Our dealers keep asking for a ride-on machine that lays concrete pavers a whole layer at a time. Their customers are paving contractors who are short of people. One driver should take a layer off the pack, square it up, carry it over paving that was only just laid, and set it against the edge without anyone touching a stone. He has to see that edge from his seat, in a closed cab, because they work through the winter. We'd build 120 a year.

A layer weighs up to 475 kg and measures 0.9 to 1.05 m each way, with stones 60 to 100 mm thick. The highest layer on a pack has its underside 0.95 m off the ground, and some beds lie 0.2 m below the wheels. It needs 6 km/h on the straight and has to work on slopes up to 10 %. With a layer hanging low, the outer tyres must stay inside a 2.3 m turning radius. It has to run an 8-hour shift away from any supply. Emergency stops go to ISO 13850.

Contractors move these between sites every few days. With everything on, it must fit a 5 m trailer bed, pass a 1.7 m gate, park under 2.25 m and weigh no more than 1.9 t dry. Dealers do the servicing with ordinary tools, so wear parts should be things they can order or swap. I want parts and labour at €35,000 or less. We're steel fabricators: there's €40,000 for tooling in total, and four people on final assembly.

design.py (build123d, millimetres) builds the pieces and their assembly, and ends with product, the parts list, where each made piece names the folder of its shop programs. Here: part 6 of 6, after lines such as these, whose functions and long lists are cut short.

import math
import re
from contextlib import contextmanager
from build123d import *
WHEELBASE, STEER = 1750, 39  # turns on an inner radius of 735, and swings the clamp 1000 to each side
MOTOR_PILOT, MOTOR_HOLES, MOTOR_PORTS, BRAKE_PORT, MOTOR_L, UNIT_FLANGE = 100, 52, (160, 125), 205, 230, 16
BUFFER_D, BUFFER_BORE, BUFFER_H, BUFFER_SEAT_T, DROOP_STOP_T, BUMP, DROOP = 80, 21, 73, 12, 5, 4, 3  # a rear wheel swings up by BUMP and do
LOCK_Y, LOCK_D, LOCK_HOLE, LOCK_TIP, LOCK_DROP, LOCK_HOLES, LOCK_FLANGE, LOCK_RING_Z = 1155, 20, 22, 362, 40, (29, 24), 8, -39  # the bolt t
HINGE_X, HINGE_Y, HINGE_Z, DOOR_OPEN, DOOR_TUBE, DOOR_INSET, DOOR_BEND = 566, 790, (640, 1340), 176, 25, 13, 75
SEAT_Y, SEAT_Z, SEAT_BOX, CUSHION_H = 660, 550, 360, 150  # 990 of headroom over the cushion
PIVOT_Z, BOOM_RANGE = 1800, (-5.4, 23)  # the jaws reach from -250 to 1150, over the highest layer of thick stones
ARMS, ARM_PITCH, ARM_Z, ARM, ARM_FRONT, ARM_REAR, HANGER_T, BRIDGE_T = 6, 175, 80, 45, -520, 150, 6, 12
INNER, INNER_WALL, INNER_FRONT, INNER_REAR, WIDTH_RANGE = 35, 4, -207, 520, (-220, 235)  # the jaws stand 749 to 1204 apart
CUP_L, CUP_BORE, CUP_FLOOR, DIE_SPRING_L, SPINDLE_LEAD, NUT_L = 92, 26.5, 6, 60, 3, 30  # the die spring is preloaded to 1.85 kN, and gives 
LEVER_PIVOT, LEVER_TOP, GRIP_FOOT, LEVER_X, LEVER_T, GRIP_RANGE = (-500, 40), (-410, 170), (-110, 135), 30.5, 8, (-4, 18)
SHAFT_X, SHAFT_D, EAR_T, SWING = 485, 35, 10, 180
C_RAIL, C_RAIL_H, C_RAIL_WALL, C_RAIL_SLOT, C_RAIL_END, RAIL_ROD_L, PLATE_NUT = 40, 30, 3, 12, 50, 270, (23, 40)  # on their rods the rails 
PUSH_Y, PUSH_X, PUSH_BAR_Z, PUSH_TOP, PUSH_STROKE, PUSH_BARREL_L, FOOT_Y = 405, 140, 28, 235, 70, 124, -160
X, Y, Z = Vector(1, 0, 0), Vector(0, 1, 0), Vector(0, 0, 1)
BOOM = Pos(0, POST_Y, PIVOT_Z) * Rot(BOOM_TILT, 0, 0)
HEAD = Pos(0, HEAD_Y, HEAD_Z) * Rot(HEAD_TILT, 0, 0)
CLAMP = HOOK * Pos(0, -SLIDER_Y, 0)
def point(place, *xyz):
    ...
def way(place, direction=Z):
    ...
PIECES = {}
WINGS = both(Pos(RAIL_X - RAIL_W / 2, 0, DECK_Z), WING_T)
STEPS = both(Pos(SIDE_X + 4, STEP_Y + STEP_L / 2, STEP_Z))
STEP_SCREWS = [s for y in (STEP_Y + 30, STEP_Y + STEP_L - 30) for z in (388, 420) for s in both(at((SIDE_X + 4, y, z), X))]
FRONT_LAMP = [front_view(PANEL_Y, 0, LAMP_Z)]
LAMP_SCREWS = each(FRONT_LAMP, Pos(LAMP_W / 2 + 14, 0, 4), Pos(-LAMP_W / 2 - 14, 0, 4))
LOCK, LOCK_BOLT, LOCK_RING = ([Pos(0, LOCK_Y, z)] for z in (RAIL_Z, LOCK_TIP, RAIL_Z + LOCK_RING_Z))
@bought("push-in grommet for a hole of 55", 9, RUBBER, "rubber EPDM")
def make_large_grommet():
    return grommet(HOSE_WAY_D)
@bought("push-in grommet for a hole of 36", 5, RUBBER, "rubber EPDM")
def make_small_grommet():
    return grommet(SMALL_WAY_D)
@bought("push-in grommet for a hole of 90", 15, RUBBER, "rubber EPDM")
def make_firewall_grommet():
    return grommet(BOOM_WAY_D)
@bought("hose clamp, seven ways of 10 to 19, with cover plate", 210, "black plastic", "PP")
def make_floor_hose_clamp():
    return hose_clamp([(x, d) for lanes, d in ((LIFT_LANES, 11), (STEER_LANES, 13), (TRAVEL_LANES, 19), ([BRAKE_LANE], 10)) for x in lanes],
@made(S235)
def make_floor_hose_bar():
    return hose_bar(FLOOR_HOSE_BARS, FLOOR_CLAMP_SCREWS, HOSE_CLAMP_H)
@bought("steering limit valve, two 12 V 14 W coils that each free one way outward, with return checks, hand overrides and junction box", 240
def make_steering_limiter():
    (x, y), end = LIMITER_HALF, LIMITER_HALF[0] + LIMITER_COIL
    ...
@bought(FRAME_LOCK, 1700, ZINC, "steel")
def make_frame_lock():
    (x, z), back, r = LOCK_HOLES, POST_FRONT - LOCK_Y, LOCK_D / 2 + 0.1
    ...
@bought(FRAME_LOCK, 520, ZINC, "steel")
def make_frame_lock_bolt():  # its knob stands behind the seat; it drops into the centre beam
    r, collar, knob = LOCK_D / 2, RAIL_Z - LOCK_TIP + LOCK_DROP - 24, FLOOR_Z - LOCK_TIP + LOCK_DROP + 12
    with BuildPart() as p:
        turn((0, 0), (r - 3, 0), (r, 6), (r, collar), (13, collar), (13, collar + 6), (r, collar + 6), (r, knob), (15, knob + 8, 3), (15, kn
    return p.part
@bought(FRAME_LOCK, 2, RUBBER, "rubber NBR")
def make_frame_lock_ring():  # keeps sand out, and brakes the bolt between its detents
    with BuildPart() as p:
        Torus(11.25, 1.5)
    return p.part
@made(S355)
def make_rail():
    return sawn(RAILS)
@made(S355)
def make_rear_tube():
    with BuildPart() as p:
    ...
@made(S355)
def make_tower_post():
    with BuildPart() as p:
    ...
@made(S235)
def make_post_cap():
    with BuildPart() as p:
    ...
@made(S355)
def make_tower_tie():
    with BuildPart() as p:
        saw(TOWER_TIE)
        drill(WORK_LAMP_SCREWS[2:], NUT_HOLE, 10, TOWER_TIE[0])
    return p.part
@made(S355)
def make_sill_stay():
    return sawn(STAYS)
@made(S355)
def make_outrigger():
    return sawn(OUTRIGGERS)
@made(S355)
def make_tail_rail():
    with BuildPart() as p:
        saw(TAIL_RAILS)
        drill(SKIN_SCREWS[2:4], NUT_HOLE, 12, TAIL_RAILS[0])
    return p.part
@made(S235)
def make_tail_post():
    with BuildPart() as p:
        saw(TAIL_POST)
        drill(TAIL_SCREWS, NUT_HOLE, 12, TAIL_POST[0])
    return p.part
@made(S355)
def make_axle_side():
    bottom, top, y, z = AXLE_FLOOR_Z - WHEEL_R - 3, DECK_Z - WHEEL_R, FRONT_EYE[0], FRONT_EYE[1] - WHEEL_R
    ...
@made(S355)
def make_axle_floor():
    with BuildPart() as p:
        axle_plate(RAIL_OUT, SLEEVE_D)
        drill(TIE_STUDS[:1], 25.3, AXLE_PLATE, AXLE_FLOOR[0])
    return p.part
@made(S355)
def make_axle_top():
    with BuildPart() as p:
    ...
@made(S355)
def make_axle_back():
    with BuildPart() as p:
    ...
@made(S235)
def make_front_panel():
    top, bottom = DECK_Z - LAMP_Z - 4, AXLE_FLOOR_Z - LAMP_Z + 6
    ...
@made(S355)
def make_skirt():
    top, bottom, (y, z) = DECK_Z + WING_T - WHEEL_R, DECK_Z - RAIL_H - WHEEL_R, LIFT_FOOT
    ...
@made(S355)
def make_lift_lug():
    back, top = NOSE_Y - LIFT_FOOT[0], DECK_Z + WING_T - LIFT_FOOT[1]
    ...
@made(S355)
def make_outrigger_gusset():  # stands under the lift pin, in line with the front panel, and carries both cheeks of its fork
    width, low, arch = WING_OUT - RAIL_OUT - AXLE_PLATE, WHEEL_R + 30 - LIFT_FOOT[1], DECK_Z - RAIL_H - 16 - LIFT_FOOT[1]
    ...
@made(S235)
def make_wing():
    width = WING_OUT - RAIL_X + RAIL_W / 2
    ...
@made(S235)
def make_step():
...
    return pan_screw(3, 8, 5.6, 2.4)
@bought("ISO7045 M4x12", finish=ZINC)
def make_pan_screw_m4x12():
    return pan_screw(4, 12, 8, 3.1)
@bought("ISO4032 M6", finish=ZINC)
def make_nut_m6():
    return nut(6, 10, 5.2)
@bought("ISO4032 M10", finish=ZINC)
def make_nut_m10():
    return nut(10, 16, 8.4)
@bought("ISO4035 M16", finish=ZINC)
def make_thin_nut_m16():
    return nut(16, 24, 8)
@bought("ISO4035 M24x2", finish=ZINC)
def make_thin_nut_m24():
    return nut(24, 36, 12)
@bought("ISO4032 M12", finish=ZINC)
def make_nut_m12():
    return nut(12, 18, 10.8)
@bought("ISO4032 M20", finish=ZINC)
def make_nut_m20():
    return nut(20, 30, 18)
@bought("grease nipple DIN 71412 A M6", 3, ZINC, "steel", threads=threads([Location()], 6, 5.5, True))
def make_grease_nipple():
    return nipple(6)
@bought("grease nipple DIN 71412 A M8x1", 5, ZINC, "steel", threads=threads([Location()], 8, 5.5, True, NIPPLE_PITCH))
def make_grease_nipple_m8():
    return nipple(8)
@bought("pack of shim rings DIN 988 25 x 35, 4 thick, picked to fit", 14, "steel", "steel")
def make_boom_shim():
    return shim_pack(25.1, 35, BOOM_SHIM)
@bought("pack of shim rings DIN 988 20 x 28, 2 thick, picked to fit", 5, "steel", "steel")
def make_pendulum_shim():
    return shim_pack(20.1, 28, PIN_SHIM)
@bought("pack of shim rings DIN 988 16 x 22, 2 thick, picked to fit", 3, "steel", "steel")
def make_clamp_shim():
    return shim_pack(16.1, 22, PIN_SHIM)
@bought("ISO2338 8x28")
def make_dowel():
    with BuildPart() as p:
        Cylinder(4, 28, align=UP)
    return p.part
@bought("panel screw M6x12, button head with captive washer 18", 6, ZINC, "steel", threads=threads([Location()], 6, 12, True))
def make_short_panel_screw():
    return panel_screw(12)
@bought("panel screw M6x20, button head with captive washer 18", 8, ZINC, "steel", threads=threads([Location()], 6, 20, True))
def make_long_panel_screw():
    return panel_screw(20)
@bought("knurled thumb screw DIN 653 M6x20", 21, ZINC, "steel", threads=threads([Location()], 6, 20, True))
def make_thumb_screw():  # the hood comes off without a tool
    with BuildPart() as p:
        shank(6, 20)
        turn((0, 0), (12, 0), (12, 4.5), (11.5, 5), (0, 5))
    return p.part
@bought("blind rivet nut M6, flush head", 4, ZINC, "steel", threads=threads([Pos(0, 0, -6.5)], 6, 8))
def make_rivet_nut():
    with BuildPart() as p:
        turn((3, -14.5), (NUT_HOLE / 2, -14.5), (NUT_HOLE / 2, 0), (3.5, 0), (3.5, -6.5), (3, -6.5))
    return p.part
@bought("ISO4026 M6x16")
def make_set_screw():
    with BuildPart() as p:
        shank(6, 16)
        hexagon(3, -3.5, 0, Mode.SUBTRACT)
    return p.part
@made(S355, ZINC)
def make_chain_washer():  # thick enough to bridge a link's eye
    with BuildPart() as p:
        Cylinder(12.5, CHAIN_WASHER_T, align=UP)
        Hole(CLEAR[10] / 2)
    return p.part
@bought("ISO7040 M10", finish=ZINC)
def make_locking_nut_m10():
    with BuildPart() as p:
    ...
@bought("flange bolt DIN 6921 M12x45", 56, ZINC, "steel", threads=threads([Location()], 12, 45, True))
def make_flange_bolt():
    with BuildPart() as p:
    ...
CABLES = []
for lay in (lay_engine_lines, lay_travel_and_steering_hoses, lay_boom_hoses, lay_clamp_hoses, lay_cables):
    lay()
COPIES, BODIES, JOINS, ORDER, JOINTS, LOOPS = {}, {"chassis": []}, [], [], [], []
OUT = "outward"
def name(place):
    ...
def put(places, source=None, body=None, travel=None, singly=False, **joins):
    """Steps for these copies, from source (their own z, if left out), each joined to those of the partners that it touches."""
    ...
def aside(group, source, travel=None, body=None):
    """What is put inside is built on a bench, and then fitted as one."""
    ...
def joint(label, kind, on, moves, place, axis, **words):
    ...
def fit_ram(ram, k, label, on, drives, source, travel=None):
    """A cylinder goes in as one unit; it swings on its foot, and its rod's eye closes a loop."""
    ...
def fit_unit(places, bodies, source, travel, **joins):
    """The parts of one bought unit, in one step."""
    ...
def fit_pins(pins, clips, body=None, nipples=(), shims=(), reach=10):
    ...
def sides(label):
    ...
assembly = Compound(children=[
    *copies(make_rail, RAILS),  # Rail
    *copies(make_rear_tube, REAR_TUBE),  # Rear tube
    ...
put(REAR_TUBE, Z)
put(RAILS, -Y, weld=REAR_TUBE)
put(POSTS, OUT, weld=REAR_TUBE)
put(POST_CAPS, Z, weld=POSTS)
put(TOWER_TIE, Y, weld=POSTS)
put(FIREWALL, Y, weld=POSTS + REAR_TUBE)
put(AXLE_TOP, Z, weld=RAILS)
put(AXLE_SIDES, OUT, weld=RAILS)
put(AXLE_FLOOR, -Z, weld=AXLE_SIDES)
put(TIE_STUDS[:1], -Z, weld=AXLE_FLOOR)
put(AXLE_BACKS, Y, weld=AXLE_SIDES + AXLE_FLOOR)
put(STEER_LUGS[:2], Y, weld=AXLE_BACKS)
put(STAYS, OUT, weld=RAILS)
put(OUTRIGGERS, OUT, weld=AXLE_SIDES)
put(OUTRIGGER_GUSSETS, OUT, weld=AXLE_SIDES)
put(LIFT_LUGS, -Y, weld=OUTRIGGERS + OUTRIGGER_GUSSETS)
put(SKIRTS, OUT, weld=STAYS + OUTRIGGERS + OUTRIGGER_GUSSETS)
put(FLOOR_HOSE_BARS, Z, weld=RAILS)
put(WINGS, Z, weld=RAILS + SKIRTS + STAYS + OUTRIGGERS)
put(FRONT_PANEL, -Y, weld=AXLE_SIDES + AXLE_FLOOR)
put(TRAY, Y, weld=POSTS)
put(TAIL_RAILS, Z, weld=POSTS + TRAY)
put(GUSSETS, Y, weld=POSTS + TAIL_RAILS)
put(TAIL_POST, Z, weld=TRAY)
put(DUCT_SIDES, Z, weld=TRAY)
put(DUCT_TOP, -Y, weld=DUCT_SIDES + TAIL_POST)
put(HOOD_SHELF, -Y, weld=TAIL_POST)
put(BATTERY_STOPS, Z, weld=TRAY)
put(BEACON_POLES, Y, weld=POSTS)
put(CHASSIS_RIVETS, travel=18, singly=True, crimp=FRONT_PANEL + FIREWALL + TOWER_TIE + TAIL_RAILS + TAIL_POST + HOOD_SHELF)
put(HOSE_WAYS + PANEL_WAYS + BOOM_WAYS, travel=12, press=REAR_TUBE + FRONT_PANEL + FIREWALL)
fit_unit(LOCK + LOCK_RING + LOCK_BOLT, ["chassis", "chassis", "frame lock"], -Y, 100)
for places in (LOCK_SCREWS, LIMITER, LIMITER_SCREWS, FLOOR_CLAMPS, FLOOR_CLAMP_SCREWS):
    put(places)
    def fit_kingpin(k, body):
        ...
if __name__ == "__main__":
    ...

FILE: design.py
    with aside("undercarriage", Y, 400, "centre beam"):
        put(SPINE, Z)
        put(SPINE_STRAPS, weld=SPINE)
        put(HOUSINGS, Z, travel=240, weld=SPINE_STRAPS)
        put(STEER_LUGS[2:4] + STEER_LUGS[6:], OUT, weld=SPINE)
        for k, owner in enumerate(["chassis"] * 2 + ["rear axle"] * 2):
            fit_unit([CUPS[k], CONES[k]], ["centre beam", owner], way(CUPS[k]), 40, press=HOUSINGS)
        put(PIVOT_SEALS, press=HOUSINGS)
        put(HOUSING_NIPPLES + BEAM_CLAMPS)
        put(BEAM_CLAMP_SCREWS)
        put(SPACERS, body=["chassis", "rear axle"])
        with aside("rear axle", Y, 400, "rear axle"):
            put(REAR_FLOOR, Z)
            put(TIE_STUDS[1:], -Z, weld=REAR_FLOOR)
            put(DROOP_STOPS + REAR_CHEEKS, Z, weld=REAR_FLOOR)
            put(REAR_TOP, Z, weld=REAR_CHEEKS)
            put(REAR_BLOCK, Y, weld=REAR_CHEEKS)
            put(LASHING_EYES, Y, weld=REAR_BLOCK)
            put(STEER_LUGS[4:6], -Y, weld=REAR_CHEEKS)
            for k, carrier in enumerate(sides("carrier")):
                with aside(carrier, X * (1 - 2 * k), 260, carrier):
                    put(CARRIERS[k::2], Z)
                    put(CARRIER_BUSHES[k::2], press=CARRIERS)
                    put(CARRIER_SHIMS[k::2] + CARRIER_NIPPLES[k::2])
                    fit_unit([STUBS[k], HUBS[k]], [carrier, sides("rear wheel")[k]], way(STUBS[k]), 40)
                    put(HUB_SCREWS[4 * k:4 * k + 4])
                with aside(sides("spring")[k], X * (1 - 2 * k), 100):
                    put(BUFFERS[k::2])
                    put(BUFFER_SEATS[k::2])
            fit_pins(PENDULUM_PINS, PENDULUM_RINGS, shims=PENDULUM_END_SHIMS)
            put(BUFFER_NUTS)
            put(BUFFER_SCREWS)
        fit_kingpin(1, "rear axle")
        fit_ram(REAR_RAM, 0, "rear steering", "rear axle", "centre beam", -(X + Y).normalized(), 90)
        fit_pins(STEER_PINS[2:], STEER_RINGS[2:], ["rear axle", "centre beam"], STEER_NIPPLES[2:], STEER_SHIMS[2:])
    fit_kingpin(0, "chassis")
    fit_ram(FRONT_RAM, 0, "front steering", "chassis", "centre beam", (X + Y).normalized(), 90)
    fit_pins(STEER_PINS[:2], STEER_RINGS[:2], ["chassis", "centre beam"], STEER_NIPPLES[:2], STEER_SHIMS[:2])
    with aside("tie rod", -Z, 40, "tie rod"):
        put(TIE_ROD, Z)
        put(TIE_NUTS)
        for eye in TIE_EYES:
            put([eye], way(eye, -X))
    put(TIE_RINGS, body=["chassis", "rear axle"], travel=10, snap=TIE_STUDS)
    for k, wheel in enumerate(sides("front wheel")):
        fit_unit([MOTORS[k], MOTOR_SHAFTS[k]], ["chassis", wheel], way(MOTORS[k]), MOTOR_L + 20)
    put(MOTOR_SCREWS)
    WHEELS = sides("front wheel") + sides("rear wheel")
    for k, wheel in enumerate(WHEELS):
        fit_unit([RIMS[k], TYRES[k]], [wheel, wheel], way(RIMS[k]), 250)
        put(WHEEL_BOLTS[4 * k:4 * k + 4], body=wheel)
    put(STEPS, OUT)
    put(STEP_SCREWS)
    put(FRONT_LAMP)
    put(LAMP_SCREWS)

    # Engine bay
    with aside("cooler", [Y * -150, Z * 800]):
        for places in (RADIATOR, COOLER_BUFFERS, FAN, FAN_SCREWS):
            put(places)
    put(COOLER_FOOT_SCREWS + COOLER_TOP_SCREWS)
    put(ENGINE_MOUNTS)
    with aside("power unit", [Z * 480, Y * 20, Z * 500]):
        for places in (ENGINE, PUMP, PUMP_SCREWS):
            put(places)
    for places in (ENGINE_SCREWS, GEAR_PUMP, GEAR_PUMP_SCREWS):
        put(places)
    put(VALVES, [Z * 20, Y * 60, Z * 800])
    with aside("exhaust", [Vector(0, -90, 90), Z * 600]):
        put(SILENCER)
        put(TAILPIPES, Y, weld=SILENCER)
    put(BATTERY, [Z * 30, Y * 105, Z * 800])
    put(BATTERY_STRAP, [Z * 210, Y * 90, Z * 600])
    put(BAY_SCREWS[:2] + BAY_SCREWS[4:5], singly=True)
    put(BAY_SCREWS[5:], [Z * 250, Y * 60, Z * 600])
    put(BAY_SCREWS[2:4], [Z * 250, Y * -110, Z * 600])
    with aside("control box", [Y * 100, Z * 450]):
        for places in (CONTROL_BOX, GLANDS, BOARD, BOARD_SCREWS, BOX_LID, LID_SCREWS):
            put(places)
    put(AIR_FILTER + COOLANT_TANK + FUSE_BOX + HORN, [Y * 100, Z * 450])
    put(WALL_SCREWS, [Y * 175, Z * 500])
    for k, (label, base, walls, lid, filler, tops) in enumerate((("oil tank", OIL_BASE, OIL_WALLS, OIL_LID, [], RETURN_FILTER + OIL_CAP),
                                                                 ("fuel tank", FUEL_BASE, FUEL_WALLS, FUEL_LID, FILLER_PIPE, FUEL_PICKUP + FUEL_CAP))):
        with aside(label, Z, 700):
            put(base)
            put(walls[:1], weld=base)
            put(walls[1:], travel=620, weld=base + walls[:1])
            put(lid, weld=walls)
            put(DRAIN_BOSSES[k::2], weld=base)
            put(filler, Z, weld=lid)
            put(TANK_NECKS[k::2] + FILLER_NECKS[k::2], weld=lid + filler)
            put(DRAIN_PLUGS[k::2])
            put(tops, travel=620)
        put(TANK_SCREWS[2 * k:2 * k + 2])
    put(LEFT_SKIN + RIGHT_SKIN, OUT)
    put(SKIN_SCREWS + TAIL_SCREWS)
    put(HOOD, [Z * 70, Y * 1100])
    put(HOOD_SCREWS)

    put(DOOR_HOLDERS)

    # Cab: welded, set on its pads, fitted out and glazed with polyurethane
    put(CAB_PADS)
    put(FLOOR_PADS, glue=WINGS)
    with aside("cab", Z, 1400):
        put(CAB_FLOOR)
        put(FLOOR_RIBS, -Z, weld=CAB_FLOOR)
        put(A_PILLARS + B_PILLARS + C_PILLARS, Z, weld=CAB_FLOOR)
        put(SCREEN_SILL, -Y, weld=A_PILLARS + CAB_FLOOR)
        put(SCREEN_BAR, -Y, weld=A_PILLARS)
        put(ROOF_RAILS, Z, weld=A_PILLARS + B_PILLARS + C_PILLARS)
        put(HEADERS, Z, weld=ROOF_RAILS)
        put(REAR_WALL, weld=C_PILLARS)
        put(SEAT_BASE + COLUMN_POST, Z, weld=CAB_FLOOR)
        put(COLUMN_STAY, X, weld=COLUMN_POST + SCREEN_SILL)
        put(COLUMN_NECK, Z, weld=COLUMN_POST)
        put(DASH, weld=COLUMN_NECK)
        put(LEFT_MIRROR_ARM + RIGHT_MIRROR_ARM, OUT, weld=A_PILLARS)
        put(STRIKERS, Y, weld=A_PILLARS)
        put(CAB_RIVETS, travel=18, singly=True, crimp=SEAT_BASE + DASH + CAB_FLOOR + ROOF_RAILS)
        for k, door in enumerate(sides("door")):
            with aside(door, X * (1 - 2 * k), 100, door):
                put(DOOR_HOOPS[k::2])
                put(DOOR_STILES[k::2], way(DOORS[k], Y), weld=DOOR_HOOPS)
                put(DOOR_BELTS[k::2], way(DOORS[k], X), weld=DOOR_HOOPS + DOOR_STILES)
                put(DOOR_TABS[k::2], weld=DOOR_STILES)
                put(DOOR_HANDLES[k::2], way(DOORS[k], X) * (2 * k - 1), weld=DOOR_BELTS)
                for leaf, knuckle in zip(HINGE_LEAVES[k::2], HINGE_KNUCKLES[k::2]):
                    fit_unit([leaf, knuckle], ["chassis", door], way(DOORS[k], Y), 40, weld=B_PILLARS + DOOR_STILES)
                put(DOOR_SEALS[k::2], way(DOORS[k], X) * (2 * k - 1), travel=100, glue=DOOR_HOOPS + DOOR_STILES)
    put(CAB_SCREWS[:2], [Z * 60, Y * 120, Z * 1100])
    put(CAB_SCREWS[2:] + CAB_NUTS, singly=True)
    put(FLOOR_WAYS, travel=12, singly=True, press=CAB_FLOOR)
    put(HEATER, [Z * 400, Y * -450, Z * 1000])
    put(PEDALS + EXTINGUISHER + FLOOR_SCREWS, singly=True)
    with aside("seat", Z, 900):
        for places in (SEAT, STOP_BUTTON, STOP_SCREWS):
            put(places)
    for screw in SEAT_SCREWS:
        put([screw], [way(screw) * 35, Y * (SEAT_Y - 330 - screw.position.Y), Z * 1300])
    put(JOYSTICK)
    fit_unit(STEERING_UNIT + STEERING_SHAFT, ["chassis", "steering wheel"], COLUMN_WAY, 60)
    put(INSTRUMENTS + DASH_SCREWS + DASH_STOP + DASH_STOP_NUT, singly=True)
    put(STEERING_WHEEL, body="steering wheel", travel=50)
    put(WHEEL_NUT, body="steering wheel")
    put(SIDE_PANELS, Z, travel=1200, glue=B_PILLARS + C_PILLARS)
    put(SIDE_PANES, Z, travel=400, glue=B_PILLARS + C_PILLARS + ROOF_RAILS)
    put(REAR_PANE, Z, travel=400, glue=C_PILLARS)
    put(LOWER_SCREEN + UPPER_SCREEN, glue=A_PILLARS)
    DOOR_FRAMES = DOOR_HOOPS + DOOR_STILES + DOOR_BELTS
    put(DOOR_SKINS[:1], [Z * 1100], "left door", glue=DOOR_FRAMES)
    put(DOOR_LATCHES[:1], body="left door")
    put(LATCH_SCREWS[:2], body="left door", travel=14, singly=True)
    with aside("right door skin", -X, 300, "right door"):
        put(DOOR_SKINS[1:], glue=DOOR_FRAMES)
        put(DOOR_LATCHES[1:])
        put(LATCH_SCREWS[2:])
    put(KEEPERS, Z, sides("door"), 60, glue=DOOR_SKINS)
    put(DOOR_PANES, Z, sides("door"), 350, glue=DOOR_FRAMES)
    put(TAB_SCREWS[::2], [way(TAB_SCREWS[0]) * 22, Z * 1100], "left door")
    put(TAB_SCREWS[1::2], body="right door")
    put(TAB_NUTS[::2], body="left door", travel=60)
    put(TAB_NUTS[1::2], [X * 110, Z * 1100], "right door")
    put(CAB_ROOF)
    put(CAB_ROOF_SCREWS)
    for k in range(2):
        put(MIRRORS[k::2], [Z * -60, X * (300 - 600 * k)])
        put(MIRROR_SCREWS[k::2], travel=20)
    put(MIRROR_CAP_SCREWS)
    put(BEACON, clamp=BEACON_POLES)
    put(WORK_LAMPS[2:])
    put(WORK_LAMP_SCREWS[2:])

    # Boom
    for k, label in enumerate(sides("lift")):
        fit_ram(LIFT_RAM, k, label, "chassis", "boom", -Y, 120)
    fit_pins(LIFT_PINS[:2], LIFT_RINGS[:2], None, LIFT_NIPPLES[:2], LIFT_SHIMS[:2])
    with aside("boom", Z, 500, "boom"):
        put(BOOM_TIE, Z)
        put(BOOM_BEAMS, OUT, weld=BOOM_TIE)
        put(BOOM_BOSSES + BOOM_HOSE_BARS, weld=BOOM_BEAMS)
        put(KNEES, way(BOOM, -Z), weld=BOOM_BEAMS)
        put(ARCH_LEGS, way(BOOM), weld=KNEES)
        put(ARCH_TOP, way(BOOM), weld=ARCH_LEGS)
        put(CHORDS, way(BOOM), weld=ARCH_TOP + BOOM_TIE)
        put(KNEE_WEBS, weld=KNEES)
        put(KNEE_TIE, way(BOOM, -Y), weld=KNEES)
        put(NOSES, way(BOOM, -Y), weld=KNEES + KNEE_WEBS + KNEE_TIE)
        put(LEFT_STRUT + RIGHT_STRUT + LEFT_STAY + RIGHT_STAY, way(BOOM, -Y), weld=NOSES + ARCH_TOP)
        put(HOSE_GUARDS, travel=20, weld=LEFT_STRUT + RIGHT_STRUT)
        put(HEAD_BACK, weld=LEFT_STRUT + RIGHT_STRUT + LEFT_STAY + RIGHT_STAY)
        put(HEAD_CHEEKS, way(HEAD, -Y), weld=HEAD_BACK)
        put(HEAD_TOP, weld=HEAD_BACK + HEAD_CHEEKS)
        for boss in UPPER_BOSSES + LOWER_BOSSES + CROWN_BOSSES:
            put([boss], way(boss, -X), weld=LEFT_STRUT + RIGHT_STRUT + LEFT_STAY + RIGHT_STAY)
        put(BOOM_RIVETS, travel=18, crimp=ARCH_TOP + BOOM_BEAMS + BOOM_TIE)
        put(BOOM_BUSHES, press=BOOM_BOSSES)
        put(GUARD_SPACERS, way(HEAD))
        for places in (HEAD_GUARD, GUARD_SCREWS, WORK_LAMPS[:2], WORK_LAMP_SCREWS[:2], BOOM_CLAMPS, HOSE_BAR_SCREWS + TIE_CLAMP_SCREWS):
            put(places)
    put(BOOM_SHIMS, Z, travel=80)
    fit_pins(BOOM_PINS, BOOM_RINGS, nipples=BOOM_NIPPLES, shims=BOOM_END_SHIMS)
    fit_pins(LIFT_PINS[2:], LIFT_RINGS[2:], "boom", LIFT_NIPPLES[2:], LIFT_SHIMS[2:], reach=150)
    for places in (ROOF_SPACERS, ROOF, ROOF_WASHERS, ROOF_SCREWS):
        put(places, body="boom")
    put(FRONT_TRIM, way(BOOM, -Y), "boom", 15, glue=ROOF)
    put(REAR_TRIM, way(BOOM, Y), "boom", 15, glue=ROOF)
    for places in (VISOR, VISOR_SCREWS):
        put(places, body="boom")
    fit_unit(ROTATOR + ROTATOR_SHAFT, ["rotator", "rotator shaft"], -Z, 120)
    fit_pins(HEAD_PIN, HEAD_RING, "boom", HEAD_NIPPLES + HEAD_TAIL_NIPPLE, HEAD_SHIM)

    # Clamp
    ARM_BODIES = [f"arm {k + 1}" for k in range(ARMS)]
    PUSH_BODY = ARM_BODIES[PUSH_ARM]

    with aside("clamp", -Z, 120, "clamp"):
        put(FRONT_BEAM, Z)
        put(CRUSH_SLEEVES, Z, weld=FRONT_BEAM)
        put(RIBS, CY, weld=FRONT_BEAM)
        put(REAR_BEAM, CY, weld=RIBS)
        put(EARS[:2], -CY, weld=FRONT_BEAM)
        put(EARS[2:], CY, weld=REAR_BEAM)
        put(HANGER_RAILS, Z, weld=RIBS)
        put(HANGER_TIES, Z, weld=HANGER_RAILS)
        put(ALIGN_LUGS[:1], -CY, weld=REAR_BEAM)
        put(ALIGN_SPACER, -CY, weld=ALIGN_LUGS[:1])
        put(ALIGN_LUGS[1:], -CY, weld=ALIGN_SPACER)
        put(FOOT_SLEEVES, -Z, weld=RIBS)
        for k in range(ARMS):
            with aside(f"arm tube {k + 1}", -Z, 200):
                put(OUTER_TUBES[k:k + 1], Z)
                put(MOUTH_COLLARS[k:k + 1], CY, weld=OUTER_TUBES)
                put(FRONT_HANGERS[2 * k:2 * k + 2] + REAR_HANGERS[2 * k:2 * k + 2], Z, weld=OUTER_TUBES + FRONT_BEAM + REAR_BEAM)
                put(ARM_BRIDGES[k:k + 1], weld=FRONT_HANGERS)
                put(SPRING_CUPS[k:k + 1], weld=OUTER_TUBES)
        put(TIE_BAR, [Z * 10, CY * 100], weld=REAR_HANGERS)
        put(MANIFOLD, -Z)
        put(BEAM_BOLTS)
        for k in range(ARMS):
            fit_ram(GRIP_RAM, k, f"grip {k + 1}", "clamp", "jaws", [Z * 150, CY * -500])
            fit_pins(GRIP_FOOT_PINS[k:k + 1], GRIP_FOOT_RINGS[k:k + 1], None, GRIP_FOOT_NIPPLES[k:k + 1], GRIP_FOOT_SHIMS[k:k + 1])
        for k, screw in enumerate(sides("height screw")):
            with aside(screw, -Z, 120):
                put(FEET[k::2])
                put(FOOT_NUTS[k::2], Z, travel=120)
        for k, frame in enumerate(sides("side frame")):
            out = CX * (1 - 2 * k)
            fit_ram(ALIGN_RAM, k, sides("aligning")[k], "clamp", sides("rocker")[k], out, 560)
            with aside(sides("rocker")[k], [Z * -45, out * 200], body=sides("rocker")[k]):
                put(ROCKERS[k::2])
                put(ROCKER_HUBS[k::2], -CY, weld=ROCKERS)
                put(ROCKER_BUSHES[k::2], press=ROCKERS + ROCKER_HUBS)
            fit_pins(ROCKER_PINS[k::2], ROCKER_RINGS[k::2], None, ROCKER_NIPPLES[k::2], ROCKER_SHIMS[k::2])
            with aside(frame, Z, 200, frame):
                put(SIDE_SHAFTS[k::2], Z)
                put(SIDE_ARMS[2 + k::2], -CY, travel=450, weld=SIDE_SHAFTS)
                put(SIDE_BRACES[k::2], -CY, weld=SIDE_ARMS[2:])
                put(SIDE_ARMS[k:k + 1], -CY, weld=SIDE_SHAFTS + SIDE_BRACES)
                put(CRANKS[k::2], CY, travel=100, weld=SIDE_SHAFTS)
                put(SHAFT_BUSHES[k::2] + CRANK_BUSHES[k::2], press=SIDE_SHAFTS + CRANKS)
                put(SHAFT_NIPPLES[k::2])
                put(CARRIER_BARS[k::2], Z)
                put(CARRIER_SCREWS[k::2])
                with aside(sides("rail")[k], out, 160):
                    put(C_RAILS[k::2], out)
                    for plate in FORK_PLATES[k::2][::-1] + ROD_PLATES[k::2][::-1]:
                        put([plate], -CY, travel=C_RAILS.length)
                    put(RAIL_RODS[k::2], -out, travel=30)
                    for places in (RAIL_NUTS, OUTER_NUTS):
                        put(places[k::2], -out, travel=RAIL_ROD_L)
                    put(FORK_NUTS[k::2])
                    put(ROLLER_FORKS[k::2])
                put(INNER_NUTS[k::2], travel=135)
                put(ROLLERS[k::2], out, [f"roller {n + 1}" for n in range(k, len(ROLLERS), 2)])
                put(ROLLER_PINS[k::2], press=ROLLER_FORKS)
            put(SIDE_AXLES[k::2], -CY, travel=660)
            with aside(sides("link")[k], out, 120, sides("link")[k]):
                put(LINK_STUDS[k::2], Z)
                put(LINKS[k:k + 1], CY, weld=LINK_STUDS)
                put(LINKS[2 + k:3 + k], -CY, weld=LINK_STUDS)
                put(LINK_BUSHES[k:k + 1], CY, press=LINKS)
                put(LINK_BUSHES[2 + k:3 + k], -CY, press=LINKS)
            fit_pins(KNUCKLE_PINS[k::2], KNUCKLE_RINGS[k::2], sides("rocker")[k], KNUCKLE_NIPPLES[k::2], KNUCKLE_SHIMS[k::2])
            fit_pins(CRANK_PINS[k::2], CRANK_RINGS[k::2], sides("link")[k], CRANK_NIPPLES[k::2], CRANK_SHIMS[k::2])
        put(AXLE_CAPS)
        put(AXLE_CAP_SCREWS)
        fit_pins(ALIGN_FOOT_PINS, ALIGN_FOOT_RINGS, None, ALIGN_FOOT_NIPPLES, ALIGN_FOOT_SHIMS)
        for k, arm in enumerate(ARM_BODIES):
            one, two, four = slice(k, k + 1), slice(2 * k, 2 * k + 2), slice(4 * k, 4 * k + 4)
            with aside(f"telescope {k + 1}", CY, 700, arm):
                put(INNER_TUBES[one], Z)
                put(FIXED_HOLDERS[one], CY, weld=INNER_TUBES)
                put(HOLDER_CHEEKS[two], -CY, weld=INNER_TUBES + FIXED_HOLDERS)
                fit_unit([SPINDLE_NUTS[k], SPINDLES[k]], [arm, f"spindle {k + 1}"], -CY, 280)
                put(NUT_SCREWS[two])
                with aside(f"fixed jaw {k + 1}", CY, 100):
                    put(FIXED_JAWS[one])
                    put(FIXED_POSTS[one], Z, weld=FIXED_JAWS)
                put(UPPER_STRAPS[one], clamp=FIXED_POSTS)
                put([DOCK_BRACKETS[DOCK_ARMS.index(k)]] if k in DOCK_ARMS else LOWER_STRAPS[one], CY, clamp=FIXED_POSTS)
                put(FIXED_SCREWS[four], travel=50)
            put(DIE_SPRINGS[one], travel=120)
            put(PLUNGERS[one], -CY, travel=60)
            put(ADJUSTERS[one], travel=50, glue=SPRING_CUPS)
            put(COLLARS[one], body=f"spindle {k + 1}", travel=30)
            put(COLLAR_PINS[one], body=f"spindle {k + 1}", press=COLLARS + SPINDLES)
            with aside(f"lever {k + 1}", -Z, 200, "jaws"):
                put(HOLDERS[one])
                put(LEVERS[two], CY, weld=HOLDERS)
                put(LEVER_BUSHES[two], travel=15, press=LEVERS)
            fit_pins(LEVER_PINS[one], LEVER_RINGS[one], None, LEVER_NIPPLES[one], LEVER_SHIMS[one])
            fit_pins(LEVER_TOP_PINS[one], LEVER_TOP_RINGS[one], "jaws", LEVER_TOP_NIPPLES[one], LEVER_TOP_SHIMS[one])
        for k, plate in enumerate(END_JAWS[1:] + JAWS + END_JAWS[:1]):
            with aside(f"moving jaw {k + 1}", -CY, 100, "jaws"):
                put([plate], Z)
                put(JAW_POSTS[k:k + 1], Z, weld=[plate])
        put(JAW_STRAPS, body="jaws", clamp=JAW_POSTS)
        put(LINK_STRIP, body="jaws")
        put(JAW_SCREWS, body="jaws")
        for n, k in enumerate(DOCK_ARMS):
            with aside(f"docking bow {n + 1}", way(DOCK_BOWS[n]), 160, ARM_BODIES[k]):
                put(DOCK_BOWS[n::2])
                put(DOCK_SPINDLES[n::2], travel=160)
                for places in (DOCK_BOW_NUTS, DOCK_UPPER_NUTS):
                    put(places[n::2], way(DOCK_BOWS[n], -Z), travel=160)
            put(DOCK_LOWER_NUTS[n::2], body=ARM_BODIES[k], travel=55)
        put(DOCK_ROLLERS, CY, sides("docking roller")[::-1])
        fit_pins(DOCK_PINS, DOCK_RINGS, [ARM_BODIES[k] for k in DOCK_ARMS], shims=DOCK_SHIMS)
        put(ARM_RIVETS, body=PUSH_BODY, travel=18, crimp=INNER_TUBES)
        with aside("push plate", Z, 60, PUSH_BODY):
            put(PUSH_PLATE)
            put(PUSH_BUSHES, press=PUSH_PLATE)
            fit_unit(PUSH_BARREL + PUSH_PISTON, [PUSH_BODY, "push-down"], Z, 30)
            put(PUSH_BARREL_SCREWS)
        put(PUSH_GUIDE, -Z, PUSH_BODY)
        put(PUSH_PLATE_SCREWS + PUSH_GUIDE_SCREWS, body=PUSH_BODY)
        with aside("push bar", -Z, 240, "push-down"):
            put(PUSH_BAR, Z)
            put(PUSH_RODS, Z)
            put(PUSH_ROD_SCREWS, travel=45)
            put(PUSH_SPRINGS, travel=210)
        for places in (PUSH_BOW, PUSH_BOW_SCREWS, PUSH_NUT):
            put(places, body="push-down")
        put(SLIDERS, Z)
        put(SLIDER_SCREWS)
        put(CHAINS, Z)
        put(CHAIN_FOOT_WASHERS)
        put(CHAIN_FOOT_BOLTS, linked=CHAINS)
        with aside("crossbeam", Z, 80):
            put(YOKES[:1])
            put(YOKE_SPACERS, CY, weld=YOKES[:1])
            put(YOKES[1:], CY, weld=YOKE_SPACERS)
            put(HOSE_BRACKETS, -CY, weld=YOKES)
            put(COUPLINGS)
        put(CHAIN_TOP_WASHERS)
        put(CHAIN_TOP_BOLTS, linked=CHAINS)
    fit_pins(YOKE_PIN, YOKE_RING, "clamp", YOKE_NIPPLE, YOKE_SHIM)

    # Axes
    joint("front pivot", "hinge", "chassis", "centre beam", HOUSINGS[0], Z, range=[-STEER, STEER])
    joint("rear pivot", "hinge", "centre beam", "rear axle", HOUSINGS[1], Z)
    joint("frame lock", "slide", "chassis", "frame lock", LOCK_BOLT[0], -Z, range=[0, LOCK_DROP], holds_by=[name(LOCK_RING[0]), name(LOCK_BOLT[0])])
    joint("tie rod", "hinge", "chassis", "tie rod", TIE_EYES[0], Z)
    LOOPS.append({"between": ["tie rod", "rear axle"], "at": TIE_EYES[1].position, "axis": Z})
    for k, side in enumerate(("left", "right")):
        sign = 1 - 2 * k
        joint(f"{side} front wheel", "hinge", "chassis", f"{side} front wheel", RIMS[k], X)
        joint(f"{side} pendulum", "hinge", "rear axle", f"{side} carrier", PENDULUM_PINS[k], Y * sign, range=[-BUMP, DROOP], holds_by=[name(BUFFERS[k]), name(CARRIERS[k])])
        joint(f"{side} rear wheel", "hinge", f"{side} carrier", f"{side} rear wheel", RIMS[2 + k], X)
        # A hand swings the door; its latch holds it shut and a magnet holds it open
        joint(f"{side} door", "hinge", "chassis", f"{side} door", DOORS[k], Z * sign, range=[-DOOR_OPEN * (1 - k), DOOR_OPEN * k], holds_by="hand")
        joint(f"{side} side frame", "hinge", "clamp", f"{side} side frame", SIDE_SHAFTS[k], CY * sign, range=[0, SWING], after={"crossbeam": 0, "head pin": 0})
        joint(f"{side} rocker", "hinge", "clamp", f"{side} rocker", ROCKER_PINS[k], CY * sign)
        joint(f"{side} link", "hinge", f"{side} side frame", f"{side} link", CRANK_PINS[k], CY * sign)
        LOOPS.append({"between": [f"{side} link", f"{side} rocker"], "at": KNUCKLE_PINS[k].position, "axis": CY})
        joint(f"{side} docking roller", "hinge", ARM_BODIES[DOCK_ARMS[1 - k]], f"{side} docking roller", DOCK_ROLLERS[1 - k], CX)
    joint("steering wheel", "hinge", "chassis", "steering wheel", STEERING_WHEEL[0], COLUMN_WAY)
    joint("boom", "hinge", "chassis", "boom", BOOM, -X, range=BOOM_RANGE)
    joint("head pin", "hinge", "boom", "rotator", HEAD, X, range=[-25, 30], holds_by="load", after={"boom": 15})
    joint("rotator", "hinge", "rotator", "rotator shaft", ROTATOR[0], Z)
    joint("crossbeam", "hinge", "rotator shaft", "clamp", YOKE_PIN[0], CY, range=[-12, 12], holds_by="load", after={"boom": 15, "head pin": 15})
    joint("grip", "hinge", "clamp", "jaws", LEVER_PINS[0], -CX, range=GRIP_RANGE)
    # Each arm is cranked by itself, for layers of 0.6 to 1.5 m2. The push-down rides on one arm, and its bar stands 100 before every fixed holder
    for k, arm in enumerate(ARM_BODIES):
        others = {f"{a} width": WIDTH_RANGE[1] for a in ARM_BODIES if a != arm} if arm == PUSH_BODY else {f"{PUSH_BODY} width": WIDTH_RANGE[0]}
        joint(f"{arm} width", "slide", "clamp", arm, INNER_TUBES[k], CY, range=WIDTH_RANGE, after=others)
        joint(f"spindle {k + 1}", "hinge", "clamp", f"spindle {k + 1}", SPINDLES[k], CY)
    joint("push-down", "slide", PUSH_BODY, "push-down", PUSH_PISTON[0], -Z, range=[0, PUSH_STROKE])
    for k, roller in enumerate(ROLLERS):
        joint(f"roller {k + 1}", "hinge", sides("side frame")[k % 2], f"roller {k + 1}", roller, Z)

    def by(ram, k=0):
        return [name(ram.barrels[k]), name(ram.rods[k])]

    def pose(seconds, boom=0, rotator=0, steer=0, roll=0, grip=0, side_frames=0, push=0):
        return {"seconds": seconds, "move": {"boom": boom, "head pin": boom, "rotator": rotator, "crossbeam": 0, "front pivot": steer, "roll": roll,
                                             "steering wheel": 17 * steer, "grip": grip, "left side frame": side_frames, "right side frame": side_frames, "push-down": push}}

    product = {
        "name": "Paver laying machine",
        "yearly": 120,

        "pieces": PIECES,
        "bodies": BODIES,
        "joins": JOINS,  # "glue" on a thread is thread locker, which every screw without a locking nut gets as well
        "joints": JOINTS,
        "stops": [{"joint": label, "at": DROOP, "between": [name(carrier), name(stop)]} for label, carrier, stop in zip(sides("pendulum"), CARRIERS, DROOP_STOPS)],
        "loops": LOOPS,
        "couples": [{"follows": f"spindle {k + 1}", "drive": f"{arm} width", "ratio": -360 / SPINDLE_LEAD, "between": [name(SPINDLES[k]), name(SPINDLE_NUTS[k])], "unit": True}
                    for k, arm in enumerate(ARM_BODIES)],
        "springs": [{"copy": name(s), "from": ["push-down", s.position], "to": [PUSH_BODY, point(s, 0, 0, PUSH_SPRING["fitted_length"])]} for s in PUSH_SPRINGS]
        + [{"copy": name(b), "from": [carrier, b.position], "to": ["rear axle", b.position + Z * BUFFER_H]} for b, carrier in zip(BUFFERS, sides("carrier"))],
        "rolls": {"along": -Y, "wheels": [[wheel, name(tyre)] for wheel, tyre in zip(WHEELS, TYRES)]},
        # Supply: one 12 V rail from the 74 Ah battery and the 60 A alternator, through the 400 A main fuse; earth straps to engine and frame are its return.
        # Fuse box: starter 400 A, glow plugs and fuel solenoid 60 A, fan 25 A (18 A), heater 10 A (5 A), lamps and beacon 15 A (8 A), horn 10 A (4 A),
        # speed actuator and senders 10 A (2 A), control board 15 A (10 A at most). The key's cable works its relays, the speed knob and the warning lamps.
        # Control board: thirteen high-side drivers for coils of 1.2 A, eight to the valve block (lift and turn by PWM, align, grip), three to the travel pump
        # (forward and reverse by PWM, brake release) and two to the steering limit valve. Every coil returns to earth, so a chafed wire starts nothing and blows its 2 A fuse.
        # Its inputs: key, the stop button on the dash, parking switch, both channels of the travel and the lift pedal, and the steering's stroke sensor by the instrument pod's cable;
        # the joystick's axis, its buttons, the second stop button and the seat switch by the seat's cable; pressure and stroke of both lift cylinders by the limit valve's.
        # An open or shorted sensor reads out of range and stops its axis.
        # Steering limit: at 30 degrees the valve's coil drops and shuts the way outward; the way back stays open through its check. The coil stays on to full lock only while
        # the lift pressure shows the clamp (bare boom 6 bar, with the clamp 20, threshold 13), and not with over 250 kg of stone above the carrying height, 5 degrees of boom.
        # Past 30 degrees without the clamp the buzzer sounds and travel is blocked; such a layer is not lifted past the carrying height there.
        # Load limit: at 110 % of the rated 700 kg (59 bar, scaled with the stroke) lifting and travel stop, and only lowering is left; the machine tips at 950 kg or more.
        # Travel is limited to 0.12 g, from 2 m/s straight ahead to 0.5 m/s at full lock, and to 0.3 m/s with a layer above the carrying height.
        # Within these limits it tips on a slope of 22 % or more at rest, and of 11 % or more in a stop with the load swinging. That is too thin a margin to rate it for 10 % before its rear bar is heavier.
        # Key and both stop buttons lie in series, behind a 2 A fuse of their own on the board. Either button cuts the coils' supply: the valves spring to neutral,
        # the valves on the lift and grip barrels hold the load, the pump swings back through its throttles at 0.12 g, and then the springs apply the brakes.
        # Nothing starts again until the pedals and the stick have been let go.
        # Oil: the travel pump feeds both wheel motors and releases their brakes; the gear pump feeds the valve block, the steering unit and all cylinders.
        # Pivots and pins are greased by hand at their nipples; only the plastic rollers and the links' lined bushes run dry. The hoses' end fittings are left out
        "cables": CABLES,
        "drives": [
            # At 175 and 210 bar; the two brakes give 7.9 kN, and the laden machine needs 2.3 on a slope of 10 %
            *[{"joint": wheel, "by": [name(MOTORS[k]), name(MOTOR_SHAFTS[k])], "rated": 780, "peak": 950, "speed": 500, "brake": True} for k, wheel in enumerate(WHEELS[:2])],
            {"joint": "front pivot", "by": by(FRONT_RAM), "rated": 5100, "peak": 8000, "speed": 25},
            {"joint": "boom", "by": by(LIFT_RAM), "rated": 38000, "peak": 53000, "speed": 6, "brake": True},
            {"joint": "rotator", "by": [name(ROTATOR[0]), name(ROTATOR_SHAFT[0])], "rated": 350, "peak": 450, "speed": 90},
            {"joint": "grip", "by": by(GRIP_RAM), "rated": 2450, "peak": 2650, "speed": 40, "brake": True},
            # The least, at 110 and 180 bar, as the frame comes home; on the stones it is 460 and 750
            *[{"joint": frame, "by": by(ALIGN_RAM, k), "rated": 250, "peak": 410, "speed": 120} for k, frame in enumerate(sides("side frame"))],
            # Downward, on the rod side, at 60 and 65 bar; the springs add 400 N falling to 60
            {"joint": "push-down", "by": [name(PUSH_BARREL[0]), name(PUSH_PISTON[0])], "rated": 2000, "peak": 2190, "speed": 100},
        ],
        "tools": [{"on": name(FRONT_BEAM[0]), "at": point(CLAMP, 0, 0, -40), "payload_kg": 475}],  # 700 kg with the clamp
        "order": ORDER,
        "show": [
            pose(1.0, boom=1, side_frames=SWING),
            pose(0.8, boom=1, grip=-2),
            pose(1.2, boom=15, grip=-2),
            pose(1.4, boom=15, grip=-2, roll=-500, rotator=77, steer=-18),
            pose(1.4, boom=15, grip=-2),
            pose(1.2, grip=-2),
            pose(0.6, grip=GRIP_RANGE[1], push=60),
        ],
        "carries": [{"on": [name(SEAT[0])], "newtons": 1000}, {"on": [name(jaw) for jaw in JAWS + END_JAWS + FIXED_JAWS], "newtons": 4660}],
        "spec": {"grams": 1_525_000,  # 1300 kg for the machine and 225 kg for the clamp
                 "volts": 12, "hot": {name(HEATER[0]): 85, name(SILENCER[0]): 120}},
    }
